**Kick-off: benchtop CNC router engraver with a rotary axis**

Small sign shops, schools and model makers ask us for a router that stands on a bench, engraves and cuts wood, plastics and light aluminium, and also works round pieces. Plan for 800 a year. Works cost should stay under 450 dollars without the control box.

Needs:
- Travel 290 mm across, 380 mm front to back, 60 mm up and down; feed 25 mm/s; command steps of 0.005 mm or finer.
- Cutters with 3.175 mm shanks at 11,000 rpm. A routine cut pushes with 30 N. Each linear axis must give 150 N, and the machine must bear 150 N at the tool holder, sideways, rearward or upward.
- Flat stock to 70 mm thick and 10 kg.
- Round work to 50 mm diameter, indexed at up to 90 rpm, with its free end supported. It is held in our stock 63 mm chuck, thread M14 x 1.
- Bench space 600 x 750 mm, height 450 mm, with every axis anywhere in its travel and loose cables apart. Mass up to 25 kg.
- With the power off, the user can move the three linear axes by hand. The user can change one of their motors with hex keys without realigning the axis.
- Dust and chips are constant; the room is dry.

The control box is a separate project and is fixed. It has four stepper outputs (24 V, 2 A a phase, eighth steps) and one DC spindle output (48 V, limited at 9.5 A). It has no inputs for switches. The machine may carry 48 V at most and draw 480 W in running use. Axis motors have the NEMA 23 face that service stocks.

We saw, mill, turn and assemble in house. Regular suppliers cast, mould, extrude, forge, cut and bend sheet, weld, grind, harden and coat, and trade houses sell motion parts.

# The design

**What has to move**

Depth settles the layout. If the table moves, even one only as long as its 380 mm travel sweeps 760 mm, and the bench gives 750. So the bed stands still and a gantry runs along it.

A gantry can be driven by a screw at each side, but that takes a second motor, for which X, Y, Z and the rotary axis leave no output, or a belt to link the screws, which adds cost. I therefore join the gantry's feet by an 8 mm cross plate that passes under the bed, and drive it with one screw in the middle. The bed becomes a bridge between two end plates, with its top 97 mm over the bench. It also roofs the Y screw against chips.

The bed is two hollow T-slot planks, together 320 x 530 x 15 mm. Counting only the skins of one plank (I about 26,600 mm⁴), 100 N in the middle of a 504 mm span bends it about 0.15 mm. The cross plate's screw heads pass 5 mm below.

**Guides at this price**

Profile rails, or shafts supported along their length, would be stiffer, but they need long machined seats and cost more. The price aim decides for hardened round shafts held at their ends: two of 16 mm for Y, two of 16 mm for X and two of 12 mm for Z, all on ball bushes with wipers.

An upward 150 N at the tool acts 93.5 mm ahead of the Y blocks. Their bush centres are 37 mm apart, so the front bush sees 75 + 150 x 93.5 / 37 = 454 N. With the head at the far left, 21 mm outside the left shaft, that shaft takes more than the whole load, and its front bush about 490 N. A rearward 150 N with the slide raised acts 130 mm above the Y screw, which gives 150 x 130 / 37 = 527 N, or about 570 N with the head at that end. There the force, 151 mm beside the screw, adds 150 x 151 / (2 x 37) = 306 N sideways; with 40 N of weight the bush sees about 680 N. The bush is rated at 774 N.

On X, a rearward 150 N acts 120 mm below the middle of two shafts 70 mm apart. The lower shaft takes 75 + 150 x 120 / 70 = 332 N. At mid-span that is 332 x 368 / 4 / 402 = 76 MPa, which hardened steel carries easily.

The shafts are strong enough; their stiffness stays open. A 30 N rearward cut at mid-span moves the tool about 0.3 mm from X shaft bending if the shaft ends are free, and about 0.07 mm if they are fully held. Screws draw the ends into 3 mm seats, so the truth lies between.

**Screws that pull, hold and step finely enough**

Ball screws would waste less torque, but three of them with preloaded nuts work against the price, and the motors have torque to spare. I take trapezoidal Tr12 screws with a 4 mm lead.

- Speed: 25 / 4 x 60 = 375 rpm. A 2 mm lead would need 750 rpm, where a stepper on 24 V has lost much of its torque.
- Step: 4 / (200 x 8) = 0.0025 mm. A 10 mm lead would give 0.00625 and miss the target.
- Force: 0.55 N m less 0.09 N m of nut drag, at 45 % efficiency, gives 2π x 0.45 x 0.46 / 0.004 = 325 N. I rate it at 150 N, with 300 N as peak.

A sprung counter-nut takes up the thread's play. Its 64 N exceeds a 30 N cut plus the 15 N weight of the Z slide. That weight turns the screw with only about 0.01 N m, well under the nut's drag, so Z needs no brake.

The X and Y screws are held endwise at the idle end. The 15 mm plate there takes a 7 mm bearing from each face, with a 1 mm web between them. The web sees 300 / (π x 22 x 1) = 4.3 MPa in shear. A shim between the inner rings and a lock nut outside close the pair. The bearing at the motor floats in its seat, so errors of frame length never load the balls. The Z screw runs between two smaller bearings, with a shim to take out its end float.

Each linear motor stands on a 31 mm windowed spacer, centred by two dowels. The motor's pilot centres in the spacer, and a key reaches the coupling through the window. That answers the motor change. A rear shaft with a 41 mm knob answers hand movement.

**The head and what must pass under it**

The 48 V output rules out large mains-driven spindles. A 52 mm brushed, fan-cooled motor of 300 W at 75 % efficiency draws 400 W, or 8.3 A, inside the 9.5 A limit.

The Z slide is one extruded piece that holds the bushes, the nut, cooling fins and a slit clamp. The lower Z plate does not rise with the slide, so it sets the passage: 77 mm over the bed, with flush screws.

**Turning round work**

A 30 N cut on 50 mm work needs 30 x 0.025 = 0.75 N m. I count on about 1.6 N m at the chuck through a 4:1 toothed belt. Direct drive would move the surface of 50 mm work by π x 50 / 1,600 = 0.1 mm a step; the belt makes that 0.025 mm. A worm would add backlash, which shows when the cut reverses.

The axis lies 39 mm over the bed. The large pulley's flange, 67 mm across, tops out at 72.5 mm and passes under the Z plate by 4.5 mm. The tailstock has a keyed quill with 15 mm of travel, a handwheel and a hardened centre. Headstock and tailstock bodies are cut from one extrusion and stand on identical slotted bases.

**Making 800 sets**

Most of the frame is long and constant in section, so I extrude it in 6063: planks, rails, end plates, uprights, beam, cover, carriage, slide and bearing blocks. Castings would need machining on most faces; an extrusion needs it mainly at seats, holes and ends. The beam and X shafts are clamped side by side between the uprights, so their lengths are held within 0.03 mm.

The cross plate and the small plates are milled from 6061 bar. The chain tray is laser-cut sheet. The rotary and tailstock spindles are turned steel. The knobs, 2,400 a year, justify the one mould, in PA6-GF30. Motors, screws, bushes, bearings, belt, chuck, its outside jaws and drag chains are bought.

**Cables**

Two 5.7 mm cables pass through the X drag chain and three through the Y one, where they take 17.1 mm of the 20 mm inside. The Y chain runs between rail and left upright, so that upright stands 12 mm further out than the right one. Each linear motor and the spindle unplug at their own connector.

**Putting it together**

The front plate gets its shafts, blocks and screw, then the rear plate closes the base. Rails, feet, cross plate and bed follow. The gantry is built on the bench, set on dowels and bolted from below. Spindle, motors, chains and cables come next, and the rotary units last.

**Check against the brief**

- Travel: met, 290 x 380 x 60. The last 17 mm of Y lies in front of the bed's edge, so 363 mm is over the bed.
- Feed and 150 N per axis: the force is met by calculation at low speed; at 25 mm/s, where the motor must still give 0.30 N m, it is to be tested. Step: met, 0.0025 mm.
- Cutters: met, with an ER11 collet of 3.175 mm at 11,000 rpm.
- 150 N at the tool holder: to be tested. The forces above are within the ratings, but X and Z have one long bush per shaft, which must also resist twisting: sideways 150 N puts about 12 N m on each X bush and 7 N m on each Z bush, to be set against the maker's moment ratings.
- Stock 70 mm: met, 77 mm passes. The raised collet nut is 83 mm over the bed, so over such stock a cutter may project only 13 mm.
- 10 kg on the bed: met, with 0.15 mm of sag and 100 x 504 / 4 x 7.5 / 26,600 = 3.6 MPa.
- Round work: 50 mm fits, its hold is to be tested. The M14 x 1 nose takes the chuck, the tailstock's centre the free end. The work itself clears bed and Z plate, but the chuck's usual jaws reach 25.5 mm outward from their grip, so beyond about 24 mm they foul the Z plate or the bed. For thicker work I add a set of outside jaws, whose steps rise outward. The last step grips 50 mm work at 25 mm from the axis and is 8.5 mm thick, so the jaws end at 33.5 mm, where 38 mm is free. They add to the cost, and their hold on a step only 5 mm high has to be tried with a 30 N cut. If it slips, the jaws need higher steps, or the buyer must agree that thicker work needs a turned-down end. Torque and 90 rpm to be tested. At 50 mm diameter the axis holds about 64 N, not 150.
- Space: met, about 495 x 658 x 397 mm over the full travel, of 600 x 750 x 450.
- Mass: to be weighed. I estimate 20.3 kg; a sum piece by piece gives 22.5 kg, also under 25.
- 48 V: met. 480 W: to be tested, since the spindle leaves 80 W for the steppers, whose draw must first be summed.
- Hand movement: met, the nut's drag takes 0.09 / 0.0205 = 4.4 N at the knob's rim. Motor change: met, by hex-socket screws, dowels and the NEMA 23 pilot.
- Dust: to be tested. The Y screw is under the bed and the X screw between beam and cover, but the Z screw is open and needs a shield or wiper, not in the model yet.
- Cost: not costed; the parts list must be priced against 450 dollars. Round shafts, trapezoidal screws and shared extrusions serve it.

Three more weak spots stay open. The gantry's 100 N sags the Y shafts by about 0.19 mm on average at mid-travel with the head in the middle, and the left one by about 0.29 mm with the head at its end. The buyer must be asked what error is allowed; if it is less than this or the X shafts' bending, they must be thicker. Above 64 N the counter-nut yields and the thread's play returns, so heavier cuts need a stronger spring. Without switches, the user sets zero, and a lost axis runs into its stop; that blow has to be calculated.

design.py (build123d, millimetres) builds the pieces and their assembly, and ends with product, the parts list, where each made piece names the folder of its shop programs. Its other words: bodies: what moves as one, the first standing still; joins: how the copies of a body hold; joints: a tree, each at 0 in the pose drawn; stops: copies that meet at the end of a range; loops: pins that close a linkage; couples: gears, screws, belts and cables; cables: drawn only; order: each copy with the way it comes from, and how far; show: about six seconds of the product at work; in_place: wound, tied or threaded where it sits; carries: the load of its use; yearly: how many are made in a year; spec: the ratings, loads, sizes and flows of such a product; drives: what moves each axis; tools: tool points with their payload; unit: two parts of one bought reducer or screw; tolerances: datums, sizes and fits that matter, by piece. Part 1 of 4:

FILE: design.py
"""Desktop CNC router, class, with its rotary unit, tailstock and accessories on the bed."""

import math
from collections import namedtuple

from build123d import *


# ---------------------------------------------------------------- travel and ratings
X_TRAVEL, Y_TRAVEL, Z_TRAVEL = 290, 380, 60
FEED = 25  # mm/s
THRUST, PEAK_THRUST = 150, 300  # N, from 0.55 N m less the sprung nut's drag of 0.09, on a greased lead of 4 at 45 % efficiency
SPINDLE_RPM = 11000
SHOW_STEP = 20

# ---------------------------------------------------------------- standard parts
PITCH = {3: 0.5, 4: 0.7, 5: 0.8, 6: 1, 8: 1.25}  # ISO coarse threads
TAP_DRILL = {3: 2.5, 4: 3.3, 5: 4.2, 6: 5, 8: 6.8}
CLEAR = {3: 3.4, 4: 4.5, 5: 5.5, 6: 6.6}
HEAD_D = {3: 5.5, 4: 7, 5: 8.5, 6: 10}  # ISO 4762
KEY = {3: 2.5, 4: 3, 5: 4, 6: 5}
SUNK_HEAD = 2.24  # ISO 10642, in thread diameters
WASHER = {4: (4.3, 9, 0.8), 5: (5.3, 10, 1), 6: (6.4, 12, 1.6), 8: (8.4, 16, 1.6)}  # ISO 7089
NUT = {4: (7, 3.2), 8: (13, 6.8)}  # across flats, height
NUT_COLLARS = {4: (6.6, 5.6, 5), 8: (12.2, 10.4, 9.2)}  # ISO 10511: across its foot and its top, and the nut's whole height
BUTTON_HEAD = 2.2  # ISO 7380 M4
RING_NUT_D, RING_NUT_H, RING_NUT_FACE, RING_NUT_SLOT = 24, 7, 20, 4  # GUK M14 x 1
Bearing = namedtuple("Bearing", "bore d width inner")
B608, B688, B6002 = Bearing(8, 22, 7, 12.5), Bearing(8, 16, 5, 10.6), Bearing(15, 32, 9, 20.4)
Bush = namedtuple("Bush", "bore d length span groove")
LM16UU, LM16LUU, LM12LUU = Bush(16, 28, 37, 26.5, 1.6), Bush(16, 28, 70, 53, 1.6), Bush(12, 21, 57, 46, 1.3)
BUSH_PLAY, BUSH_GLUE = 0.1, 0.02  # from a bush to each circlip; over the size of a bore in which it is bonded
BORE_CLIP_T, BORE_CLIP_GROOVE, BORE_CLIP_SLOT = 1.2, 29.4, 1.3  # DIN 472 28 x 1.2
A_CLIP_GROOVE = 33.7  # DIN 472 32 x 1.2
Circlip = namedtuple("Circlip", "groove slot t width lug gap")
SCREW_CLIP, BUSH_CLIP = Circlip(7.6, 0.9, 0.8, 1.5, 3.2, 1.8), Circlip(20, 1.3, 1.2, 2.7, 4.1, 3.6)  # DIN 471 8 x 0.8 and 21 x 1.2
A_SHIM_OD, A_SHIM_ID, A_SHIM_T = 31.8, 22, 1.6  # DIN 988 22 x 32, picked at assembly for under 0.03 of end float in the rotary spindle
DOWEL_D, DOWEL_L, DOWEL_PRESS, DOWEL_PLAY, DOWEL_SLOT = 4, 10, 0.02, 0.05, 1  # ISO 2338; of each pair one meets a hole and one a slot
SHIM_OD, SHIM_ID, SHIM_T = 15.9, 13, 0.5  # picked at assembly for under 0.05 of end float in the Z screw
JOURNAL_PRESS = 0.005  # the Z screw's journals are this much over size: k5
LEAD_IN = 0.5  # chamfer at the mouth of each seat
EDGE_BREAK = 0.3  # milled on the cut edges of the long pieces that a hand meets; the small pieces are tumbled
DRILL_POINT = 140
CORE_STOCK = 3  # an extruded hole is this much under the bore that is cut in it
REAM_STOCK, REAM_ROOM = 0.2, 0.6  # a reamer's hole is drilled this much smaller, and if blind this much deeper
LENGTH_BAND, STACK_BAND = 0.03, 0.05  # plus or minus: on lengths that are clamped side by side; where a shim takes up the rest

MOTOR_S, MOTOR_HOLES, MOTOR_PILOT, MOTOR_SHAFT = 56.4, 47.14, 38.1, 6.35  # NEMA 23
MOTOR_L, A_MOTOR_L, MOTOR_FLANGE, MOTOR_CAP = 41, 56, 5, 12
MOTOR_SHAFT_L, A_SHAFT_L, MOTOR_TAIL, MOTOR_FLAT, MOTOR_LEADS = 21, 24, 12, 2.7, 8
MOTOR_BOLTS = [(u * MOTOR_HOLES / 2, v * MOTOR_HOLES / 2) for u in (-1, 1) for v in (-1, 1)]
SPACER_DOWELS = [(u * MOTOR_HOLES / 2, -14) for u in (-1, 1)]  # they centre each spacer, and so its motor, on the screw

SCREW_D, SCREW_LEAD, SCREW_PITCH, SCREW_ROOT = 12, 4, 2, 9.5  # Tr12 x 4 (P2)
SCREW_STUD, SCREW_DRIVE_END, SCREW_FLAT = 12, 8.5, 3.5
SCREW_WAY, SCREW_SHOULDER = 17, 11  # the hole behind a 608 bearing, and the screw's face against its inner ring
# The idle end of the X and Y screws is the fixed one: two bearings lie against a web of the frame, with a shim between their inner rings.
# The end nut, at 5 N m, clamps rings and shim on the screw's shoulder. The bearing at the motor floats in its seat
SCREW_WEB, SCREW_SHIM_D, SCREW_FLOAT = 1, 14, 1.5
INNER_SEAT = B608.d + 0.02  # 22 F7: the outer bearing of the pair centres the screw, and the inner one follows it
FIXED_JOURNAL = 2 * B608.width + SCREW_WEB
NUT_BORE, NUT_BODY, NUT_BODY_L, NUT_L = 18.2, 17.8, 14, 32  # the anti-backlash nut finds its place before its flange is tightened
NUT_FLANGE, NUT_FLATS, NUT_FLANGE_T, NUT_BOLT, NUT_NECK, NUT_COLLAR = 30, 20, 3, 12, 14.4, 6
NUT_SPRING_D, NUT_SPRING_WIRE = 17.6, 1.5
NUT_TAKE_UP, NUT_BARB = 1, 1.4  # the counter nut follows the thread's play and wear this far before it meets its barbs
COUPLING_D, COUPLING_L, COUPLING_GAP, COUPLING_SET = 20, 25, 1.5, 4

# ---------------------------------------------------------------- base
FOOT_H, FOOT_D, FOOT_SEAT, FOOT_X, FOOT_Y = 15, 30, 4.2, 146, 36
BASE_W, BASE_L = 320, 520
RAIL_W, RAIL_H, RAIL_FLOOR, RAIL_WALL, RAIL_BOLT_X, RAIL_LINE = 40, 42, 5, 4, 142, 17
PLATE_T, PLATE_H = 15, 62
PLATE_Z = FOOT_H + RAIL_FLOOR
PLATE_CELL_Y, PLATE_CELL_Z, PLATE_CELL_W, PLATE_CELL_H = 8, 50, 5, 12
PLATE_LINES = (32, 40, 49)  # fine grooves along the outer face
BED_Z = PLATE_Z + PLATE_H
BED_L, BED_T, PLANK_W, BED_SKIN = 530, 15, 160, 2.2
BED_TOP = BED_Z + BED_T
SLOT_PITCH, SLOT_MOUTH, SLOT_W, SLOT_LIP, SLOT_SIDE, SLOT_FLOOR = 50, 8.2, 14, 2.5, 4.3, 3
PLANK_SLOTS = [k * SLOT_PITCH for k in (-1, 0, 1)]
BED_SLOTS = [side * PLANK_W / 2 + x for side in (-1, 1) for x in PLANK_SLOTS]
Y_SHAFT_X, Y_SHAFT_Z, Y_SCREW_Z = 130, 45, 50
SHAFT_SEAT, SHAFT_PLAY, SHAFT_THREAD = 3, 0.05, 12
Y_SHAFT_L = BASE_L - 2 * (PLATE_T - SHAFT_SEAT)
STOP_X, STOP_PITCH, STOP_Z = -56, 40, 51.5
STOP_W, STOP_T, STOP_H, STOP_BELOW = 56, 8, 30, 9
TRAY_T, TRAY_EDGE, TRAY_CORNER = 3, -189, 10
TRAY_LAP, TRAY_BOLT_X, TRAY_BOLT_PITCH, TRAY_NOTCH = -149, -155, 167, FOOT_D + 2  # under the rail, with a notch round each foot
TRAY_BOLTS = [(k - 1.5) * TRAY_BOLT_PITCH for k in range(4)]  # from the middle of the rail

# ---------------------------------------------------------------- gantry
GANTRY_Y, GANTRY_D = 404, 95  # front edge, depth
GANTRY_MID, GANTRY_REAR = GANTRY_Y + GANTRY_D / 2, GANTRY_Y + GANTRY_D
LEFT_X, RIGHT_X, UPRIGHT_T = -190, 178, 15  # inner faces of the uprights
SPAN, SPAN_MID = RIGHT_X - LEFT_X, (RIGHT_X + LEFT_X) / 2
GANTRY_W = SPAN + 2 * UPRIGHT_T
CROSS_Z, CROSS_T = 65, 8
UPRIGHT_Z, UPRIGHT_KNEE, UPRIGHT_TOP, UPRIGHT_SLOPE = CROSS_Z + CROSS_T, 174, 296, 31
UPRIGHT_BOLTS, UPRIGHT_LINES = (-35, 35), (5, 10)
BLOCK_W, BLOCK_L, BLOCK_BOLT_X, BLOCK_BOLT_Y, BLOCK_DOWEL_Y = 38, 84, 14.5, 28, 36
NUT_BLOCK_W, NUT_BLOCK_L, NUT_BLOCK_BELOW, NUT_BLOCK_BOLT_X, NUT_BLOCK_BOLT_Y = 56, 30, 13, 22, 9
FOOT_BLOCK_T, FOOT_BLOCK_W, FOOT_BLOCK_H, FOOT_BLOCK_Y, FOOT_BLOCK_BOLT = 10, 30, 32, 470, 22
X_SCREW_Y, X_SCREW_Z, X_SHAFT_OFF = 469, 240, 35
X_SHAFT_L = SPAN + 2 * SHAFT_SEAT
BEAM_Y, BEAM_Z, BEAM_T, BEAM_H, BEAM_BAND, BEAM_RECESS, BEAM_WALL, BEAM_PORT = 444.5, 243, 11, 102, 9, 1.5, 2.5, 46
COUNTERBORE = 5  # depth for an M5 head
COVER_T, COVER_TOP_W, COVER_H, COVER_SHELF_Z, COVER_SHELF_W, COVER_SHELF_T = 2, 22, 110, 202, 28, 3
COVER_LINES = (26, 44)  # fine grooves along its back, from the top
COVER_TOP_BOLT, COVER_REAR_BOLTS = 11, (26, 103)  # from the uprights' top rear edge
BRACKET_LEG, BRACKET_T, BRACKET_L, BRACKET_Y, BRACKET_Z = 25, 3, 28, 424, 118
BRACKET_BOLTS, BRACKET_DROP = (7, 21), 15

# ---------------------------------------------------------------- carriage and head
HEAD_X, Z_SCREW_Y, HEAD_W = 139, 418, 76
Z_LOW, Z_HIGH = 183, 303  # inner faces of the two Z plates; the lower one clears the rotary unit by 4.5
Z_PLATE_T, Z_CHANNEL_W, Z_RIB, Z_GROOVE_W = 9, 33, 1.5, 14
Z_TOP_FRONT, Z_TOP_REAR, Z_BOTTOM_FRONT, Z_BOTTOM_REAR = 31, 110, 15, 74  # from the Z screw
Z_SHAFT_X, Z_SHAFT_SEAT = 26, 4.5
Z_SHAFT_L = Z_HIGH - Z_LOW + 2 * Z_SHAFT_SEAT
CARRIAGE_W, CARRIAGE_T, CARRIAGE_NECK, CARRIAGE_SHOULDER, CARRIAGE_PLAY = 77, 34, 23, 293, 0.2  # its ends meet the uprights first
CARRIAGE_Y = X_SCREW_Y - Z_SCREW_Y  # from the Z screw
CARRIAGE_NECK_Y = (CARRIAGE_NECK - CARRIAGE_T) / 2  # from the X screw
CARRIAGE_BOLT_Y = 12
NUT_POCKET_W, NUT_POCKET_H, NUT_POCKET_D, NUT_POCKET_R = 22, 34, 7, 6
SLIDE_Z, SLIDE_H, SLIDE_BACK = Z_LOW + 1, 51, 14
BUSH_PROUD = (LM12LUU.length - LM12LUU.span) / 2 + BUSH_CLIP.t  # the circlip in a Z bush's upper groove lies on the slide
Z_NUT_TURN = 65  # its flange lies between the two circlips
SPINDLE_OFF, SPINDLE_D, CLAMP_D, CLAMP_BORE = 60, 52, 63, 52.05
LUG_X, LUG_FRONT, LUG_REAR, SLIT, PINCH_X, PINCH_EDGE = 41, 17, 12, 2, 34, 9
FINS, FIN_T, FIN_PITCH, FIN_ROOT, FIN_FIRST = 5, 3, 8, 32.5, -12.5
FIN_LINES, LUG_LINES = (-35.5, -32), (-11, -6)  # fine grooves up the first fin and the lug's side, from the spindle
SPINDLE_Y, SPINDLE_Z, SPINDLE_L = Z_SCREW_Y - SPINDLE_OFF, 161, 95
FAN_D, FAN_H, FAN_GAP = 55, 25, 8
BRUSH_TURN, BRUSH_REACH = 25, 24  # the lead leaves the left brush holder, toward the front
HOLDER_D, HOLDER_L, COLLET_NUT_D, COLLET_NUT_L, TOOL_DROP = 16, 27, 19, 12, 41  # ER11
SPACER_H, SPACER_BORE, SPACER_R, WINDOW_W, WINDOW_H, WINDOW_R = 31, 38.2, 3, 20, 22, 6.5
KNOB_D, KNOB_H, KNOB_GAP, KNOB_WALL, KNOB_HUB, KNOB_FLUTES, KNOB_SET = 41, 11, 1.5, 3, 12.5, 12, 4
KNOB_LUG_W, KNOB_LUG_REACH = 6, 9.5  # carries the set screw's thread
DRAFT = math.tan(math.radians(1))

# ---------------------------------------------------------------- drag chains and cables
CHAIN_W, CHAIN_H, CHAIN_PITCH, CHAIN_SIDE, CHAIN_BAR, CHAIN_FLOOR = 25, 15, 20, 2.5, 2.2, 2.5
CHAIN_PIN, CHAIN_PLAY, CHAIN_BEND, CHAIN_END_L = 4, 0.1, 31, 21  # a link bends one way only, by CHAIN_BEND
CHAIN_BOLTS = (-6, -14)  # along an end link, from its pin
Y_CHAIN_X, Y_CHAIN_FIXED, X_CHAIN_Y, X_CHAIN_FIXED, X_CHAIN_MOVING = -177, 486, 517, -143, 137
# lying: links that never leave their support; turn: of the bend; reach and rise: from the fixed pin to the moving one
Chain = namedtuple("Chain", "links lying turn reach rise")
CHAINS = {
    "X": Chain(22, 7, 180, X_CHAIN_MOVING - X_CHAIN_FIXED, Z_HIGH - COVER_SHELF_Z - CHAIN_H),
    "Y": Chain(32, 15, 173, Y_CHAIN_FIXED - BRACKET_Y, BRACKET_Z - FOOT_H)}
CABLE_D, CORD_D, CABLE_LANE = 5.7, 6, 6.4  # each cable has over a tenth of its diameter free
TONGUE_L, TONGUE_T, TIE_W, TIE_T = 6, 2.5, 2.5, 1  # each end link has a tongue to which its cables are tied
Plug = namedtuple("Plug", "poles ring body sleeve length circle clamp")
GX16, GX20, PLUG_Y = Plug(4, 19, 17, 12.9, 39, 7.6, 7), Plug(2, 23.5, 21, 16.7, 45, 11, 10), 705
PLUG_GRIP = 12  # over this length heat-shrink builds each cable up to the size that its plug's clamp holds
PLUG_X = {"x": -216, "spindle": -190, "y": -164, "z": -138, "a": -76}
Connector = namedtuple("Connector", "w h length")  # in each motor's lead; the cable's half passes through the chains
SM4, EL2, CONNECTOR_NOSE, CONNECTOR_WALL = Connector(13, 7.5, 28), Connector(12, 8, 36), 7, 1
WRAP_D, WRAP_T, WRAP_PITCH, WRAP_GAP, WRAP_TURNS, WRAP_Y = 16, 1, 12, 1.5, 4, 585
WRAP_L = (WRAP_TURNS + 1) * WRAP_PITCH - WRAP_GAP
WRAP_LANES = {"x": (-1, -1), "spindle": (-1, 1), "y": (1, 1), "z": (1, -1)}

# ---------------------------------------------------------------- rotary unit, tailstock and loose pieces
ROTARY_AT, ROTARY_TURN = (-25, 324), 26
TAIL_AT, TAIL_TURN = (-90, 175), 124
SHOE_L, SHOE_W, SHOE_H, SHOE_SLOT, SHOE_SLOT_Y, SHOE_SLOT_END = 120, 60, 18, 6.6, 15, 40
CENTRE_H = 39
AXIS_H = CENTRE_H - SHOE_H
BODY_L, BODY_W, BODY_H, BODY_FOOT_W, BODY_FOOT_H, BODY_LEDGE_H, BODY_LEDGE_W, BODY_TOP_W = 60, 60, 48, 66, 9, 36, 42, 26
BODY_BOLTS = [(u * 25.5, v * 23) for u in (-1, 1) for v in (-1, 1)]
FACE_BOLTS = [(u * 19.5, v * 7) for u in (-1, 1) for v in (-1, 1)]  # from the axis
FACE_PLATE_T, M4_COUNTERBORE, SHOE_COUNTERBORE = 8, 4.2, 6.2
MOTOR_PLATE_H, MOTOR_PLATE_HOLE, BELT_TAKE_UP = 60, 27, 3
BELT_PITCH, BELT_W, BELT_TEETH, BELT_CENTRES, BIG_TEETH, SMALL_TEETH = 3, 9, 106, 96.3, 64, 16  # HTD 318-3M
BELT_BACK, BELT_LAND = 0.8, 0.38
PULLEY_FACE, PULLEY_FLANGE, PULLEY_HUB_L, BIG_HUB, SMALL_HUB, BIG_FLANGE, SMALL_FLANGE = 10.3, 1.2, 7.5, 48, 18, 67, 19
PULLEY_SEAT, PULLEY_FLAT = 12, 5.5
BELT_Y = -51  # from the middle of the headstock: the small pulley's set screw stands clear of the motor plate
PULLEY_HALF = PULLEY_FACE / 2 + PULLEY_FLANGE
NOSE_M, NOSE_L, NOSE_FLANGE, NOSE_FLANGE_T, NOSE_SHOULDER, THREAD_RELIEF = 14, 12, 30, 9, 20, 12.4  # M14 x 1
QUILL_BORE, QUILL_D, QUILL_L, QUILL_NOSE, QUILL_TRAVEL = 22, 21.96, 52, 32, 15
KEYWAY_W, KEYWAY_D, QUILL_THREAD, LOCK_Y = 4.2, 2, 28, 12
CENTRE_D, CENTRE_L, CENTRE_SHANK, CENTRE_SHANK_L, CENTRE_PRESS = 12, 34, 10, 14, 0.02
FEED_D, FEED_JOURNAL, FEED_L, FEED_COLLAR, FEED_COLLAR_T, FEED_FLAT = 8, 7.95, 35, 16, 4, 3.4
WHEEL_D, WHEEL_T, WHEEL_HUB, WHEEL_HUB_L, WHEEL_PLAY, WHEEL_SET = 48, 12, 20, 6, 0.1, 3
HANDLE_R, HANDLE_D, HANDLE_L, HANDLE_M, HANDLE_STUD, HANDLE_RELIEF = 17, 10, 14, 5, 8, 1.5
CHUCK_AT, CHUCK_TURN, CHUCK_D, SCROLL_H, CHUCK_H, JAW_W, JAW_OPEN = (83, 124), 116, 63, 12, 28, 9, 7
BAR_D, BAR_L, BAR_GRIP, BAR_NECK, BAR_PIN, BAR_PIN_L = 10, 140, 70, 6, 5, 8
BAR_HOLE = BAR_PIN + 0.2
BARS = (((46, 16), 115), ((73, 27), 117))  # butt end, heading
OUTSIDE_JAWS = ((83, 23), (83, 50), (83, 77))  # they lie on their sides
MAINS_PLUG_AT, MAINS_SOCKET_AT, CORD_AT, CORD_TURN = (-15, -100), (6, -86), (110, 200), 24
HANK_WAIST, HANK_W, HANK_H, HANK_TIE_W, HANK_TIE_T = (2.5, 14), 19, 22, 4, 0.4

UP, DOWN, RIGHT, LEFT, REAR, FRONT = (0, 0, 1), (0, 0, -1), (1, 0, 0), (-1, 0, 0), (0, 1, 0), (0, -1, 0)
ON_FLOOR = (Align.CENTER, Align.CENTER, Align.MIN)
HANGING = (Align.CENTER, Align.CENTER, Align.MAX)


def at(point, axis=UP, x_dir=None):
    """A place whose z runs along axis."""
    return Location(Plane(origin=point, x_dir=x_dir, z_dir=axis))


def ring(d, bore, z0, z1, mode=Mode.ADD):
    """A round length about z, solid if its bore is 0."""
    section = Plane.XZ * Pos(bore / 2, z0) * Face(Wire.make_polygon([(0, 0), ((d - bore) / 2, 0), ((d - bore) / 2, z1 - z0), (0, z1 - z0)]))
    revolve(section, Axis.Z, mode=mode)


def turned(*points):
    """The half section of a turned piece about z, from (diameter, z) pairs."""
    with BuildSketch(Plane.XZ) as half:
        Polygon(*[(d / 2, z) for d, z in points], align=None)
    return half.sketch


def both_sides(half):
    """A symmetric outline from its right half, listed from the bottom up."""
    return [*half, *[(-x, y) for x, y in reversed(half) if x]]


def fine_lines(points, turn=0):
    """V-grooves in an extrusion's outline; unturned, they cut toward +x."""
    with Locations(*points):
        Polygon((0, -0.7), (0.4, 0), (0, 0.7), align=None, rotation=turn, mode=Mode.SUBTRACT)


# ---------------------------------------------------------------- hole features
# at: the mouths; along: the way the tool goes; depth: of the full diameter; thread: its length
Holes = namedtuple("Holes", "kind d depth at along through thread", defaults=(False, 0))


def drilled(d, depth, points, along):
    return Holes("drill", d, depth, points, along, True)


def tapped(m, screw_in, points, along):
    """A blind thread for a screw that goes in by screw_in."""
    thread = math.ceil(2 * (screw_in + 1.5 * PITCH[m])) / 2
    return Holes("tap", m, math.ceil(2 * (thread + 1.7 * PITCH[m])) / 2, points, along, False, thread)


def tapped_through(m, depth, points, along):
    return Holes("tap", m, depth, points, along, True, depth)


def counterbored(d, depth, points, along):
    return Holes("counterbore", d, depth, points, along)


def countersunk(m, points, along):
    return Holes("countersink", SUNK_HEAD * m, SUNK_HEAD * m / 2, points, along)


def seat(d, depth, points, along):
    """A flat-bottomed seat with a lead-in, finished by the boring head."""
    return Holes("seat", d, depth, points, along)


def bored(d, depth, points, along):
    """An extruded hole, bored through to size, with a lead-in."""
    return Holes("bore", d, depth, points, along, True)


def reamed(d, depth, points, along):
    return Holes("ream", d, depth, points, along, True)


def far_mouth(d, points, along):
    """The lead-in at the other end of a hole that goes through."""
    return Holes("countersink", d + 2 * LEAD_IN, d / 2 + LEAD_IN, points, along)


def dowelled(points, along):
    """A dowel is pressed in by half its length."""
    return Holes("ream", DOWEL_D - DOWEL_PRESS, DOWEL_L / 2, points, along)


def cut_holes(table):
    for h in table:
        if h.kind == "countersink":
            wall = [(h.d, 0), (0, h.depth)]
        elif h.kind == "tap" and not h.through:
            core = TAP_DRILL[h.d]
            point = core / 2 / math.tan(math.radians(DRILL_POINT / 2))
            wall = [(h.d, 0), (h.d, h.thread), (core, h.thread), (core, h.depth), (0, h.depth + point)]
        elif h.kind == "drill" and not h.through:
            wall = [(h.d, 0), (h.d, h.depth), (0, h.depth + h.d / 2 / math.tan(math.radians(DRILL_POINT / 2)))]
        elif h.kind == "ream" and not h.through:
            core, floor = round(h.d - REAM_STOCK, 1), h.depth + REAM_ROOM
            point = core / 2 / math.tan(math.radians(DRILL_POINT / 2))
            wall = [(h.d + 2 * LEAD_IN, 0), (h.d, LEAD_IN), (h.d, h.depth), (core, h.depth), (core, floor), (0, floor + point)]
        elif h.kind in ("seat", "bore", "ream"):
            wall = [(h.d + 2 * LEAD_IN, 0), (h.d, LEAD_IN), (h.d, h.depth), (0, h.depth)]
        else:
            wall = [(h.d, 0), (h.d, h.depth), (0, h.depth)]
        tool = Solid.revolve(turned((0, 0), *wall).face(), 360, Axis.Z)
        with Locations(*[at(p, h.along) for p in h.at]):
            add(tool, mode=Mode.SUBTRACT)


# ================================================================ base
def end_plate_profile():
    with BuildSketch(Plane.YZ) as profile:
        Rectangle(PLATE_T, PLATE_H, align=Align.MIN)
        with Locations((PLATE_CELL_Y, PLATE_CELL_Z)):
            SlotOverall(PLATE_CELL_H, PLATE_CELL_W, rotation=90, mode=Mode.SUBTRACT)
        fine_lines([(0, z) for z in PLATE_LINES])
    return profile.sketch


def end_plate_holes(front):
    """The origin is the middle of the outer face's lower edge; y runs into the machine."""
    screw_z, shaft_z = Y_SCREW_Z - PLATE_Z, Y_SHAFT_Z - PLATE_Z
    table = [
        drilled(SCREW_WAY, PLATE_T, [(0, 0, screw_z)], REAR),
        seat(B608.d, B608.width + (0 if front else SCREW_FLOAT), [(0, 0, screw_z)], REAR),
        drilled(CLEAR[6], PLATE_T, [(s * Y_SHAFT_X, PLATE_T, shaft_z) for s in (-1, 1)], FRONT),
        seat(LM16UU.bore + SHAFT_PLAY, SHAFT_SEAT, [(s * Y_SHAFT_X, PLATE_T, shaft_z) for s in (-1, 1)], FRONT),
        tapped(6, 11, [(s * RAIL_BOLT_X, PLATE_T / 2, 0) for s in (-1, 1)], UP),
        tapped_through(4, 8, [(x, PLATE_CELL_Y, PLATE_H) for x in BED_SLOTS], DOWN),
    ]
    if front:
        return [*table, seat(INNER_SEAT, B608.width, [(0, PLATE_T, screw_z)], FRONT),
            drilled(CLEAR[6], PLATE_T, [(STOP_X + s * STOP_PITCH / 2, PLATE_T, STOP_Z - PLATE_Z) for s in (-1, 1)], FRONT)]
    return [*table, tapped(4, 9, [(u, 0, screw_z + v) for u, v in MOTOR_BOLTS], REAR),
        dowelled([(u, 0, screw_z + v) for u, v in SPACER_DOWELS], REAR)]


def end_plate(front):
    with BuildPart() as plate:
        extrude(end_plate_profile(), amount=BASE_W / 2, both=True)
        cut_holes(end_plate_holes(front))
    return plate.part


def make_front_plate():
    return end_plate(True)


def make_rear_plate():
    return end_plate(False)


def side_rail_profile():
    """The origin is the inner corner, where the end plates lie."""
    toe, top = RAIL_WALL - RAIL_W, RAIL_H - RAIL_FLOOR
    with BuildSketch(Plane.XZ) as profile:
        Polygon((0, 0), (toe, 0), (toe, -1), (toe + 5, -RAIL_FLOOR), (RAIL_WALL, -RAIL_FLOOR), (RAIL_WALL, top - 2), (RAIL_WALL - 2, top),
            (0, top), align=None)
        fine_lines([(RAIL_WALL, RAIL_LINE)], 180)
    return profile.sketch


RAIL_HOLES = [
    drilled(CLEAR[6], RAIL_FLOOR, [(RAIL_BOLT_X - BASE_W / 2, s * (BASE_L - PLATE_T) / 2, -RAIL_FLOOR) for s in (-1, 1)], UP),
    tapped_through(5, RAIL_FLOOR, [(FOOT_X - BASE_W / 2, s * (BASE_L / 2 - FOOT_Y), -RAIL_FLOOR) for s in (-1, 1)], UP),
    tapped_through(4, RAIL_FLOOR, [(-TRAY_BOLT_X - BASE_W / 2, y, -RAIL_FLOOR) for y in TRAY_BOLTS], UP),
]


def make_side_rail():
    with BuildPart() as rail:
        extrude(side_rail_profile(), amount=BASE_L / 2, both=True)
        cut_holes(RAIL_HOLES)
    return rail.part


def bed_plank_profile():
    lip, roof, edge = BED_T - SLOT_LIP, BED_T - BED_SKIN, PLANK_W / 2
    flank = [(SLOT_MOUTH / 2, SLOT_FLOOR), (SLOT_W / 2, lip - SLOT_SIDE), (SLOT_W / 2, lip), (SLOT_MOUTH / 2, lip), (SLOT_MOUTH / 2, BED_T)]
    near, far = SLOT_W / 2 - 0.3, SLOT_W / 2 + 2.3  # a cell's wall follows the slot beside it
    with BuildSketch(Plane.XZ) as profile:
        Rectangle(PLANK_W, BED_T, align=(Align.CENTER, Align.MIN))
        for x in PLANK_SLOTS:
            with Locations((x, 0)):
                Polygon(*both_sides(flank), align=None, mode=Mode.SUBTRACT)
            for side in (-1, 1):
                reach = edge - 9.5 - abs(x) if side * x > 0 else SLOT_PITCH / 2 - 1.3
                cell = [(near, BED_SKIN), (reach, BED_SKIN), (reach, roof), (far, roof), (far, lip - SLOT_SIDE - 0.6), (near, SLOT_FLOOR)]
                Polygon(*[(x + side * u, v) for u, v in cell][::side], align=None, mode=Mode.SUBTRACT)
        for side in (-1, 1):  # a small T-slot in each edge
            with Locations((side * (edge - 4.6), BED_T / 2)):
                Rectangle(4.8, BED_T - 2 * SLOT_LIP, mode=Mode.SUBTRACT)
            with Locations((side * edge, BED_T / 2)):
                Rectangle(6, 5.5, mode=Mode.SUBTRACT)
    return profile.sketch


BED_BOLT_Y = BASE_L / 2 - PLATE_CELL_Y
PLANK_HOLES = [drilled(CLEAR[4], SLOT_FLOOR, [(x, s * BED_BOLT_Y, 0) for s in (-1, 1) for x in PLANK_SLOTS], UP)]


def make_bed_plank():
    with BuildPart() as plank:
        extrude(bed_plank_profile(), amount=BED_L / 2, both=True)
        cut_holes(PLANK_HOLES)
    return plank.part


TRAY_NOTCH_X = -FOOT_X - TRAY_NOTCH / 2
TRAY_OUTLINE = [  # x, y, corner radius, clockwise; its x is the machine's, and y runs from the middle of the rail
    (TRAY_EDGE, BASE_L / 2, TRAY_CORNER), (TRAY_LAP, BASE_L / 2, 1),
    *[(x, end * (BASE_L / 2 - FOOT_Y) + side * TRAY_NOTCH / 2, r) for end in (1, -1)
        for x, side, r in ((TRAY_LAP, 1, 1), (TRAY_NOTCH_X, 1, 8), (TRAY_NOTCH_X, -1, 8), (TRAY_LAP, -1, 1))],
    (TRAY_LAP, -BASE_L / 2, 1), (TRAY_EDGE, -BASE_L / 2, TRAY_CORNER)]
TRAY_HOLES = [tapped_through(3, TRAY_T, [(Y_CHAIN_X, Y_CHAIN_FIXED - u - BASE_L / 2, TRAY_T) for u in CHAIN_BOLTS], DOWN)]


def make_chain_tray():
    with BuildPart() as tray:
        with BuildSketch() as flat:
            Polygon(*[(x, y) for x, y, _ in TRAY_OUTLINE[::-1]], align=None)
            for x, y, radius in TRAY_OUTLINE:
                fillet(flat.vertices().sort_by_distance((x, y))[0], radius)
            with Locations(*[(TRAY_BOLT_X, y) for y in TRAY_BOLTS]):
                Circle(CLEAR[4] / 2, mode=Mode.SUBTRACT)
        extrude(amount=TRAY_T)
        cut_holes(TRAY_HOLES)
    return tray.part


STOP_HOLES = [tapped_through(6, STOP_T, [(s * STOP_PITCH / 2, 0, 0) for s in (-1, 1)], REAR)]


def make_stop_block():
    """The cross plate meets it 1 mm past the front end of its travel"""
    with BuildPart() as block:
        with Locations((0, 0, -STOP_BELOW)):
            Box(STOP_W, STOP_T, STOP_H, align=(Align.CENTER, Align.MIN, Align.MIN))
        cut_holes(STOP_HOLES)
    return block.part


def shaft_holes(length, m):
    return [tapped(m, SHAFT_THREAD, [(0, 0, 0)], UP), tapped(m, SHAFT_THREAD, [(0, 0, length)], DOWN)]


def guide_shaft(d, length, m):
    with BuildPart() as shaft:
        Cylinder(d / 2, length, align=ON_FLOOR)
        chamfer(shaft.edges().filter_by(GeomType.CIRCLE), LEAD_IN)
        cut_holes(shaft_holes(length, m))
    return shaft.part


def make_y_shaft():
    return guide_shaft(LM16UU.bore, Y_SHAFT_L, 6)


def make_x_shaft():
    return guide_shaft(LM16LUU.bore, X_SHAFT_L, 6)


def make_z_shaft():
    return guide_shaft(LM12LUU.bore, Z_SHAFT_L, 5)


# ================================================================ gantry
BLOCK_TOP = CROSS_Z - Y_SHAFT_Z
BLOCK_BOLTS = [(u * BLOCK_BOLT_X, v * BLOCK_BOLT_Y) for u in (-1, 1) for v in (-1, 1)]
BLOCK_DOWELS = [(BLOCK_BOLT_X, v * BLOCK_DOWEL_Y) for v in (-1, 1)]  # the right block squares the gantry; the left follows its shaft
BLOCK_HOLES = [
    bored(LM16UU.d, BLOCK_L, [(0, -BLOCK_L / 2, 0)], REAR),
    tapped(4, 8, [(x, y, BLOCK_TOP) for x, y in BLOCK_BOLTS], DOWN),
    dowelled([(x, y, BLOCK_TOP) for x, y in BLOCK_DOWELS], DOWN),
]
BLOCK_GROOVE_Y = LM16UU.length + BUSH_PLAY  # inner flank of each circlip groove


def bearing_block_profile():
    with BuildSketch(Plane.XZ) as profile:
        Circle(BLOCK_W / 2)
        Rectangle(BLOCK_W, BLOCK_TOP, align=(Align.CENTER, Align.MIN))
        Circle((LM16UU.d - CORE_STOCK) / 2, mode=Mode.SUBTRACT)
    return profile.sketch


def make_bearing_block():
    with BuildPart() as block:
        extrude(bearing_block_profile(), amount=BLOCK_L / 2, both=True)
        cut_holes(BLOCK_HOLES)
        with Locations(at((0, BLOCK_GROOVE_Y, 0), REAR), at((0, -BLOCK_GROOVE_Y, 0), FRONT)):
            Cylinder(BORE_CLIP_GROOVE / 2, BORE_CLIP_SLOT, align=ON_FLOOR, mode=Mode.SUBTRACT)
    return block.part


NUT_BLOCK_TOP = CROSS_Z - Y_SCREW_Z
NUT_BLOCK_BOLTS = [(u * NUT_BLOCK_BOLT_X, v * NUT_BLOCK_BOLT_Y) for u in (-1, 1) for v in (-1, 1)]
NUT_BLOCK_HOLES = [
    tapped(3, 7, [(s * NUT_BOLT, NUT_BLOCK_L / 2, 0) for s in (-1, 1)], FRONT),
    tapped(4, 8, [(x, y, NUT_BLOCK_TOP) for x, y in NUT_BLOCK_BOLTS], DOWN),
]


def nut_block_profile():
    half = NUT_BLOCK_W / 2
    with BuildSketch(Plane.XZ) as profile:
        Polygon(*both_sides([(half - 8, -NUT_BLOCK_BELOW), (half, 8 - NUT_BLOCK_BELOW), (half, NUT_BLOCK_TOP)]), align=None)
        Circle(NUT_BORE / 2, mode=Mode.SUBTRACT)
    return profile.sketch


def make_nut_block():
    """Hangs under the cross plate and carries the Y nut"""
    with BuildPart() as block:
        extrude(nut_block_profile(), amount=NUT_BLOCK_L / 2, both=True)
        cut_holes(NUT_BLOCK_HOLES)
    return block.part


# The cross plate's x is the machine's; y runs from its middle.
CROSS_BLOCK_BOLTS = [*[(s * Y_SHAFT_X + x, y) for s in (-1, 1) for x, y in BLOCK_BOLTS], *NUT_BLOCK_BOLTS]
UPRIGHT_MIDS = (LEFT_X - UPRIGHT_T / 2, RIGHT_X + UPRIGHT_T / 2)
FOOT_BLOCK_X = (LEFT_X + FOOT_BLOCK_T / 2, RIGHT_X - FOOT_BLOCK_T / 2)
DOWEL_WAY = DOWEL_D + DOWEL_PLAY
CROSS_DOWELS = [((UPRIGHT_MIDS[0], 0), (UPRIGHT_MIDS[1], 0), 0), (*[(Y_SHAFT_X + x, y) for x, y in BLOCK_DOWELS], 90)]  # hole, slot, its heading
CROSS_HOLES = [
    reamed(DOWEL_WAY, CROSS_T, [(*hole, CROSS_T) for hole, _, _ in CROSS_DOWELS], DOWN),
    drilled(CLEAR[4], CROSS_T, [(x, y, CROSS_T) for x, y in CROSS_BLOCK_BOLTS], DOWN),
    drilled(CLEAR[5], CROSS_T, [(x, FOOT_BLOCK_Y - GANTRY_MID, CROSS_T) for x in FOOT_BLOCK_X], DOWN),
    drilled(CLEAR[6], CROSS_T, [(x, y, CROSS_T) for x in UPRIGHT_MIDS for y in UPRIGHT_BOLTS], DOWN),
]


def make_cross_plate():
    with BuildPart() as plate:
        with Locations((SPAN_MID, 0, 0)):
            Box(GANTRY_W, GANTRY_D, CROSS_T, align=ON_FLOOR)
        cut_holes(CROSS_HOLES)
        with BuildSketch():
            for _, slot, heading in CROSS_DOWELS:
                with Locations(slot):
                    SlotCenterToCenter(DOWEL_SLOT, DOWEL_WAY, rotation=heading)
        extrude(amount=CROSS_T, mode=Mode.SUBTRACT)
    return plate.part


def on_upright(x, y, z):
    """An upright's origin is where the X screw's axis meets its inner face."""
    return (x, y - X_SCREW_Y, z - X_SCREW_Z)


def upright_profile(side):
    with BuildSketch(Plane.XY.offset(UPRIGHT_Z - X_SCREW_Z)) as profile:
        with Locations((side * UPRIGHT_T / 2, GANTRY_MID - X_SCREW_Y)):
            Rectangle(UPRIGHT_T, GANTRY_D)
        fine_lines([(side * x, GANTRY_Y - X_SCREW_Y) for x in UPRIGHT_LINES], 90)
    return profile.sketch


def upright_holes(side):
    inward, outward, outer, middle = (-side, 0, 0), (side, 0, 0), side * UPRIGHT_T, side * UPRIGHT_T / 2
    sunk = [on_upright(outer, BEAM_Y, BEAM_Z + s * BEAM_PORT) for s in (-1, 1)] + [on_upright(outer, FOOT_BLOCK_Y, UPRIGHT_Z + FOOT_BLOCK_BOLT)]
    table = [
        drilled(SCREW_WAY, UPRIGHT_T, [(outer, 0, 0)], inward),
        seat(B608.d, B608.width + (SCREW_FLOAT if side < 0 else 0), [(outer, 0, 0)], inward),
        drilled(CLEAR[6], UPRIGHT_T, [(outer, 0, s * X_SHAFT_OFF) for s in (-1, 1)], inward),
        drilled(CLEAR[5], UPRIGHT_T, sunk, inward),
        counterbored(9.5, COUNTERBORE, sunk, inward),
        seat(LM16LUU.bore + SHAFT_PLAY, SHAFT_SEAT, [(0, 0, s * X_SHAFT_OFF) for s in (-1, 1)], outward),
        tapped(6, 12, [on_upright(middle, GANTRY_MID + y, UPRIGHT_Z) for y in UPRIGHT_BOLTS], UP),
        dowelled([on_upright(middle, GANTRY_MID, UPRIGHT_Z)], UP),
        tapped(4, 8, [on_upright(middle, GANTRY_REAR - COVER_TOP_BOLT, UPRIGHT_TOP)], DOWN),
        tapped(4, 8, [on_upright(middle, GANTRY_REAR, UPRIGHT_TOP - z) for z in COVER_REAR_BOLTS], FRONT),
    ]
    if side < 0:
        table.append(tapped(4, 9, [(outer, u, v) for u, v in MOTOR_BOLTS], inward))
        table.append(dowelled([(outer, v, u) for u, v in SPACER_DOWELS], inward))
        table.append(tapped(4, 7, [on_upright(0, BRACKET_Y + y, BRACKET_Z - BRACKET_DROP) for y in BRACKET_BOLTS], outward))
    else:
        table.append(seat(INNER_SEAT, B608.width, [(0, 0, 0)], outward))
    return table


UPRIGHT_CORNER = [on_upright(0, y, z)[1:] for y, z in ((GANTRY_Y, UPRIGHT_KNEE), (GANTRY_Y + UPRIGHT_SLOPE, UPRIGHT_TOP), (GANTRY_Y, UPRIGHT_TOP))]


def upright(side):
    with BuildPart() as plate:
        extrude(upright_profile(side), amount=UPRIGHT_TOP - UPRIGHT_Z, dir=UP)
        with BuildSketch(Plane.YZ):
            Polygon(*UPRIGHT_CORNER, align=None)
        extrude(amount=UPRIGHT_T, both=True, mode=Mode.SUBTRACT)
        cut_holes(upright_holes(side))
    return plate.part


def make_left_upright():
    return upright(-1)


def make_right_upright():
    return upright(1)


FOOT_BLOCK_HOLES = [tapped_through(5, FOOT_BLOCK_T, [(FOOT_BLOCK_T / 2, 0, FOOT_BLOCK_BOLT)], LEFT), tapped(5, 8, [(0, 0, 0)], UP)]


def make_foot_block():
    """Braces an upright on the cross plate."""
    with BuildPart() as block:
        Box(FOOT_BLOCK_T, FOOT_BLOCK_W, FOOT_BLOCK_H, align=ON_FLOOR)
        cut_holes(FOOT_BLOCK_HOLES)
    return block.part


def beam_profile():
    face, panel = -BEAM_T / 2, BEAM_H / 2 - BEAM_BAND
    cell = BEAM_T - BEAM_RECESS - 2 * BEAM_WALL
    with BuildSketch(Plane.YZ) as profile:
        Rectangle(BEAM_T, BEAM_H)
        Polygon((face, -panel), (face + BEAM_RECESS, 1 - panel), (face + BEAM_RECESS, panel - 1), (face, panel), align=None, mode=Mode.SUBTRACT)
        with Locations(*[(BEAM_RECESS / 2, s * (panel - 1) / 2) for s in (-1, 1)]):
            RectangleRounded(cell, panel - 1 - BEAM_WALL, 1, mode=Mode.SUBTRACT)
    return profile.sketch


BEAM_HOLES = [tapped(5, 10, [(side * SPAN / 2, 0, s * BEAM_PORT) for s in (-1, 1)], (-side, 0, 0)) for side in (-1, 1)]


def make_beam():
    with BuildPart() as beam:
        extrude(beam_profile(), amount=SPAN / 2, both=True)
        cut_holes(BEAM_HOLES)
    return beam.part


def cover_profile():
    """The origin lies on the uprights' top rear edge."""
    with BuildSketch(Plane.YZ) as profile:
        with Locations((-COVER_TOP_W, 0)):
            Rectangle(COVER_TOP_W + COVER_T, COVER_T, align=Align.MIN)
        Rectangle(COVER_T, COVER_H, align=(Align.MIN, Align.MAX))
        with Locations((COVER_T, COVER_SHELF_Z - UPRIGHT_TOP)):
            Rectangle(COVER_SHELF_W, COVER_SHELF_T, align=(Align.MIN, Align.MAX))
        fine_lines([(COVER_T, -z) for z in COVER_LINES], 180)
    return profile.sketch


COVER_HOLES = [
    drilled(CLEAR[4], COVER_T, [(x - SPAN_MID, -COVER_TOP_BOLT, COVER_T) for x in UPRIGHT_MIDS], DOWN),
    drilled(CLEAR[4], COVER_T, [(x - SPAN_MID, COVER_T, -z) for x in UPRIGHT_MIDS for z in COVER_REAR_BOLTS], FRONT),
    tapped_through(
        3, COVER_SHELF_T, [(X_CHAIN_FIXED + u - SPAN_MID, X_CHAIN_Y - GANTRY_REAR, COVER_SHELF_Z - UPRIGHT_TOP) for u in CHAIN_BOLTS], DOWN),
]


def make_cover():
    with BuildPart() as cover:
        extrude(cover_profile(), amount=GANTRY_W / 2, both=True)
        cut_holes(COVER_HOLES)
    return cover.part


def chain_bracket_profile():
    with BuildSketch(Plane.XZ) as profile:
        Rectangle(BRACKET_LEG, BRACKET_T, align=(Align.MIN, Align.MAX))
        Rectangle(BRACKET_T, BRACKET_LEG, align=(Align.MIN, Align.MAX))
    return profile.sketch


BRACKET_HOLES = [
    drilled(CLEAR[4], BRACKET_T, [(0, y, -BRACKET_DROP) for y in BRACKET_BOLTS], RIGHT),
    tapped_through(3, BRACKET_T, [(Y_CHAIN_X - LEFT_X, -u, 0) for u in CHAIN_BOLTS], DOWN),
]


def make_chain_bracket():
    with BuildPart() as bracket:
        extrude(chain_bracket_profile(), amount=BRACKET_L, dir=REAR)
        cut_holes(BRACKET_HOLES)
    return bracket.part


# ================================================================ carriage and head
CARRIAGE_BOTTOM, CARRIAGE_TOP = Z_LOW - Z_RIB - X_SCREW_Z, Z_HIGH + Z_RIB - X_SCREW_Z
CARRIAGE_TOP_BOLTS = [(s * Z_SHAFT_X, CARRIAGE_NECK_Y) for s in (-1, 1)]
CARRIAGE_BOTTOM_BOLTS = [(u * Z_SHAFT_X, v * CARRIAGE_BOLT_Y) for u in (-1, 1) for v in (-1, 1)]
CARRIAGE_GROOVE_X = LM16LUU.length / 2 + BUSH_PLAY  # inner flank of each circlip groove
CARRIAGE_GROOVES = [at((way[0] * CARRIAGE_GROOVE_X, 0, s * X_SHAFT_OFF), way, UP) for way in (LEFT, RIGHT) for s in (-1, 1)]
CARRIAGE_HOLES = [
    bored(LM16LUU.d, CARRIAGE_W, [(-CARRIAGE_W / 2, 0, s * X_SHAFT_OFF) for s in (-1, 1)], RIGHT),
    tapped(3, 7, [(NUT_POCKET_D - CARRIAGE_W / 2, 0, s * NUT_BOLT) for s in (-1, 1)], RIGHT),
    tapped(5, 8.5, [(x, y, CARRIAGE_TOP) for x, y in CARRIAGE_TOP_BOLTS], DOWN),
    tapped(5, 8.5, [(x, y, CARRIAGE_BOTTOM) for x, y in CARRIAGE_BOTTOM_BOLTS], UP),
]


def carriage_profile(stock=0):
    """Extruded with stock on top and bottom, which are faced to match the Z shafts."""
    half, shoulder = CARRIAGE_T / 2, CARRIAGE_SHOULDER - X_SCREW_Z
    neck, bottom, top = CARRIAGE_NECK - half, CARRIAGE_BOTTOM - stock, CARRIAGE_TOP + stock
    with BuildSketch(Plane.YZ) as profile:
        Polygon((-half, bottom), (half, bottom), (half, shoulder - 4), (half - 4, shoulder), (neck, shoulder), (neck, top), (-half, top), align=None)
        with Locations((0, X_SHAFT_OFF), (0, -X_SHAFT_OFF)):
            Circle((LM16LUU.d - CORE_STOCK) / 2, mode=Mode.SUBTRACT)
        Circle(NUT_BORE / 2, mode=Mode.SUBTRACT)
    return profile.sketch


def make_carriage():
    """Rides on the X shafts between beam and cover, on two long bushes that lie between circlips"""
    with BuildPart() as carriage:
        extrude(carriage_profile(), amount=CARRIAGE_W / 2, both=True)
        with BuildSketch(Plane.YZ.offset(-CARRIAGE_W / 2)):
            RectangleRounded(NUT_POCKET_W, NUT_POCKET_H, NUT_POCKET_R)
        extrude(amount=NUT_POCKET_D, mode=Mode.SUBTRACT)
        cut_holes(CARRIAGE_HOLES)
        with Locations(*CARRIAGE_GROOVES):
            Cylinder(BORE_CLIP_GROOVE / 2, BORE_CLIP_SLOT, align=ON_FLOOR, mode=Mode.SUBTRACT)
    return carriage.part


def z_plate_profile():
    """The origin is on the Z screw's axis, in the face that looks at the slide; z runs outward."""
    with BuildSketch(Plane.XZ) as profile:
        Rectangle(HEAD_W, Z_PLATE_T, align=(Align.CENTER, Align.MIN))
        with Locations((0, Z_PLATE_T)):
            Polygon(*both_sides([(Z_CHANNEL_W / 2 - Z_RIB, -Z_RIB), (Z_CHANNEL_W / 2, 0)]), align=None, mode=Mode.SUBTRACT)
        with Locations((Z_SHAFT_X, 0), (-Z_SHAFT_X, 0)):
            Polygon(*both_sides([(Z_GROOVE_W / 2 + 1, 0), (Z_GROOVE_W / 2, Z_RIB)]), align=None, mode=Mode.SUBTRACT)
        with Locations((HEAD_W / 2, Z_PLATE_T / 2), (-HEAD_W / 2, Z_PLATE_T / 2)):
            Polygon((-0.8, 0), (0, -1.5), (0.8, 0), (0, 1.5), align=None, mode=Mode.SUBTRACT)
    return profile.sketch


Z_WEB = Z_PLATE_T - Z_RIB
Z_SHAFT_HOLES = [
    drilled(CLEAR[5], Z_WEB, [(s * Z_SHAFT_X, 0, Z_RIB) for s in (-1, 1)], UP),
    seat(LM12LUU.bore + SHAFT_PLAY, Z_SHAFT_SEAT - Z_RIB, [(s * Z_SHAFT_X, 0, Z_RIB) for s in (-1, 1)], UP),
    drilled(12, Z_WEB, [(0, 0, 0)], UP),
    countersunk(5, [(s * Z_SHAFT_X, 0, Z_PLATE_T) for s in (-1, 1)], DOWN),
]
Z_CLIPS, Z_CLIP_REACH = [(-33, y) for y in (-11, 62)], 10  # the cable clips' screws, and from there to the cable
Z_CLIP_TURNS = (-35, 0)  # the front clip points along the spindle's lead, whose loop keeps a radius of 4 diameters over the whole lift
Z_CONNECTOR_AT, Z_CONNECTOR_TURN = (-38.7, 32), 11  # the spindle's connector lies between the clips
Z_TOP_HOLES = [
    *Z_SHAFT_HOLES,
    seat(B688.d, B688.width + SHIM_T, [(0, 0, 0)], UP),
    drilled(CLEAR[5], Z_WEB, [(x, CARRIAGE_Y + y, Z_RIB) for x, y in CARRIAGE_TOP_BOLTS], UP),
    tapped_through(4, Z_PLATE_T, [(u, v, Z_PLATE_T) for u, v in (*MOTOR_BOLTS, *Z_CLIPS)], DOWN),
    reamed(DOWEL_D - DOWEL_PRESS, Z_WEB, [(u, v, Z_RIB) for u, v in SPACER_DOWELS], UP),
    far_mouth(DOWEL_D - DOWEL_PRESS, [(u, v, Z_PLATE_T) for u, v in SPACER_DOWELS], DOWN),
    tapped_through(3, Z_PLATE_T, [(X_CHAIN_MOVING + u - HEAD_X, X_CHAIN_Y - Z_SCREW_Y, 0) for u in CHAIN_BOLTS], UP),
]

Z_BOTTOM_HOLES = [
    *Z_SHAFT_HOLES,
    seat(B688.d, B688.width, [(0, 0, 0)], UP),
    drilled(CLEAR[5], Z_WEB, [(x, CARRIAGE_Y + y, Z_RIB) for x, y in CARRIAGE_BOTTOM_BOLTS], UP),
    countersunk(5, [(x, CARRIAGE_Y + y, Z_PLATE_T) for x, y in CARRIAGE_BOTTOM_BOLTS], DOWN),  # flush, to pass over the chuck's jaws
]
Z_TOP_REBATE = (CARRIAGE_Y + CARRIAGE_NECK_Y, CARRIAGE_NECK + CARRIAGE_PLAY)  # middle, width
Z_BOTTOM_REBATE = (CARRIAGE_Y, CARRIAGE_T + CARRIAGE_PLAY)


def z_plate(front, rear, rebate, table):
    with BuildPart() as plate:
        extrude(Pos(0, -front) * z_plate_profile(), amount=front + rear, dir=REAR)
        with Locations((0, rebate[0], 0)):
            Box(HEAD_W, rebate[1], Z_RIB, align=ON_FLOOR, mode=Mode.SUBTRACT)  # locates the carriage
        cut_holes(table)
    return plate.part


def make_z_top_plate():
    return z_plate(Z_TOP_FRONT, Z_TOP_REAR, Z_TOP_REBATE, Z_TOP_HOLES)


def make_z_bottom_plate():
    return z_plate(Z_BOTTOM_FRONT, Z_BOTTOM_REAR, Z_BOTTOM_REBATE, Z_BOTTOM_HOLES)


PINCH_Z = (PINCH_EDGE, SLIDE_H - PINCH_EDGE)
Z_NUT = Pos(0, 0, SLIDE_H) * Rot(0, 0, Z_NUT_TURN)
SLIDE_HOLES = [
    bored(LM12LUU.d + BUSH_GLUE, SLIDE_H, [(s * Z_SHAFT_X, 0, SLIDE_H) for s in (-1, 1)], DOWN),  # 21 F7, for retaining compound
    bored(CLAMP_BORE, SLIDE_H, [(0, -SPINDLE_OFF, SLIDE_H)], DOWN),
    tapped(3, 7, [(Z_NUT * Pos(s * NUT_BOLT, 0)).position for s in (-1, 1)], DOWN),
    drilled(CLEAR[5], LUG_FRONT, [(PINCH_X, -SPINDLE_OFF - LUG_FRONT, z) for z in PINCH_Z], REAR),
    tapped_through(5, LUG_REAR, [(PINCH_X, -SPINDLE_OFF, z) for z in PINCH_Z], REAR),
]


def z_slide_profile():
    fin_y = [FIN_FIRST + k * FIN_PITCH - SPINDLE_OFF for k in range(FINS)]
    half = HEAD_W / 2
    with BuildSketch() as profile:
        RectangleRounded(HEAD_W, 2 * SLIDE_BACK, 5)  # holds the bushes and the nut
        with Locations((0, -SPINDLE_OFF / 2)):
            Rectangle(CLAMP_D - 3, SPINDLE_OFF - SLIDE_BACK)  # neck
        with Locations((0, -SPINDLE_OFF)):
            Circle(CLAMP_D / 2)
        with Locations((0, -SPINDLE_OFF - LUG_FRONT)):
            Rectangle(LUG_X, LUG_FRONT + LUG_REAR, align=Align.MIN)
        with Locations((0, fin_y[0] - FIN_T / 2)):
            Rectangle(FIN_ROOT, fin_y[-1] - fin_y[0] + FIN_T, align=(Align.MAX, Align.MIN))
        with Locations(*[(-half + 5, y) for y in fin_y]):
            RectangleRounded(10, FIN_T, 0.8)
        fine_lines([(x, fin_y[0] - FIN_T / 2) for x in FIN_LINES], 90)
        fine_lines([(LUG_X, y - SPINDLE_OFF) for y in LUG_LINES], 180)
        with Locations((0, -SPINDLE_OFF)):
            Circle((CLAMP_BORE - CORE_STOCK) / 2, mode=Mode.SUBTRACT)
        with Locations((Z_SHAFT_X, 0), (-Z_SHAFT_X, 0)):
            Circle((LM12LUU.d - CORE_STOCK) / 2, mode=Mode.SUBTRACT)
        Circle(NUT_BORE / 2, mode=Mode.SUBTRACT)
        with GridLocations(26, 1, 2, 1):
            with Locations((0, -22)):
                RectangleRounded(21, 12, 3, mode=Mode.SUBTRACT)  # cells in the neck
    return profile.sketch


def make_z_slide():
    with BuildPart() as slide:
        extrude(z_slide_profile(), amount=SLIDE_H)
        cut_holes(SLIDE_HOLES)
        with Locations((0, -SPINDLE_OFF, 0)):
            Box(LUG_X, SLIT, SLIDE_H, align=(Align.MIN, Align.CENTER, Align.MIN), mode=Mode.SUBTRACT)
    return slide.part


SPACER_DOWEL_DEPTH = DOWEL_L / 2 + 1
SPACER_HOLES = [
    bored(SPACER_BORE, SPACER_H, [(0, 0, 0)], UP),
    far_mouth(SPACER_BORE, [(0, 0, SPACER_H)], DOWN),
    drilled(CLEAR[4], SPACER_H, [(u, v, 0) for u, v in MOTOR_BOLTS], UP),
    Holes("ream", DOWEL_WAY, SPACER_DOWEL_DEPTH, [(*SPACER_DOWELS[0], 0)], UP),
]


def motor_spacer_profile():
    with BuildSketch() as profile:
        RectangleRounded(MOTOR_S, MOTOR_S, SPACER_R)
        Circle((SPACER_BORE - CORE_STOCK) / 2, mode=Mode.SUBTRACT)
    return profile.sketch


def make_motor_spacer():
    """Its bore takes the NEMA 23 pilot; the windows let a key reach the coupling."""
    with BuildPart() as spacer:
        extrude(motor_spacer_profile(), amount=SPACER_H)
        cut_holes(SPACER_HOLES)
        with BuildSketch(), Locations(SPACER_DOWELS[1]):
            SlotCenterToCenter(DOWEL_SLOT, DOWEL_WAY)
        extrude(amount=SPACER_DOWEL_DEPTH, mode=Mode.SUBTRACT)
        with BuildSketch(Plane.YZ):
            with Locations((0, SPACER_H / 2)):
                RectangleRounded(WINDOW_W, WINDOW_H, WINDOW_R)
        extrude(amount=MOTOR_S, both=True, mode=Mode.SUBTRACT)
    return spacer.part


KNOB_BORE, KNOB_FLAT = MOTOR_SHAFT + 0.35, MOTOR_FLAT + 0.25  # at the mouth; the draft takes 0.1 a side
KNOB_KEYHOLE = KNOB_WALL + 1
KNOB_HOLES = [drilled(CLEAR[3], KNOB_KEYHOLE, [(KNOB_D / 2, 0, KNOB_SET)], LEFT),
    tapped_through(3, KNOB_LUG_REACH - KNOB_FLAT + 1, [(KNOB_LUG_REACH + 0.5, 0, KNOB_SET)], LEFT)]


def knob_moulding():
    roof, lean = KNOB_H - KNOB_WALL, 2 * DRAFT * KNOB_H
    room = KNOB_D - 2 * KNOB_WALL
    with BuildPart() as knob:
        revolve(turned(
            (0, 0), (KNOB_HUB - lean, 0), (KNOB_HUB, roof), (room - lean, roof), (room, 0),
            (KNOB_D, 0), (KNOB_D - lean, KNOB_H - 0.8), (KNOB_D - 2, KNOB_H), (0, KNOB_H)), Axis.Z)
        fillet(knob.edges().filter_by(GeomType.CIRCLE).filter_by_position(Axis.Z, roof, roof), 1)
        with BuildSketch(Plane.XY.offset(roof)), Locations((KNOB_LUG_REACH / 2, 0)):
            RectangleRounded(KNOB_LUG_REACH, KNOB_LUG_W, 1)
        extrude(amount=-roof, taper=1)
        with PolarLocations(KNOB_D / 2 + 3, KNOB_FLUTES, 180 / KNOB_FLUTES):
            Cone(4, 4 + lean / 2, KNOB_H, align=ON_FLOOR, mode=Mode.SUBTRACT)
        with BuildSketch():
            Circle(KNOB_BORE / 2)
            with Locations((KNOB_FLAT, 0)):
                Rectangle(KNOB_BORE, KNOB_BORE, align=(Align.MIN, Align.CENTER), mode=Mode.SUBTRACT)
        extrude(amount=KNOB_H, taper=0.55, mode=Mode.SUBTRACT)
    return knob.part


def make_knob():
    with BuildPart() as knob:
        add(knob_moulding())
        cut_holes(KNOB_HOLES)
    return knob.part


# ================================================================ rotary unit and tailstock
# In both units y runs along the axis, toward the work.
SHOE_HOLES = [
    drilled(CLEAR[4], SHOE_H, [(x, y, 0) for x, y in BODY_BOLTS], UP),
    counterbored(8, SHOE_COUNTERBORE, [(x, y, 0) for x, y in BODY_BOLTS], UP),
]


def make_slotted_base():
    with BuildPart() as base:
        Box(SHOE_L, SHOE_W, SHOE_H, align=ON_FLOOR)
        with BuildSketch():
            with GridLocations(SHOE_L, 2 * SHOE_SLOT_Y, 2, 2):
                SlotCenterToCenter(SHOE_L - 2 * SHOE_SLOT_END, SHOE_SLOT)  # for M6 bolts into the bed
        extrude(amount=SHOE_H, mode=Mode.SUBTRACT)
        cut_holes(SHOE_HOLES)
    return base.part


BODY_OUTLINE = both_sides([(x / 2, z - AXIS_H) for x, z in (
    (BODY_FOOT_W, 0), (BODY_FOOT_W, BODY_FOOT_H), (BODY_W, BODY_FOOT_H + 3), (BODY_W, BODY_LEDGE_H), (BODY_LEDGE_W, BODY_LEDGE_H),
    (BODY_TOP_W, BODY_H))])
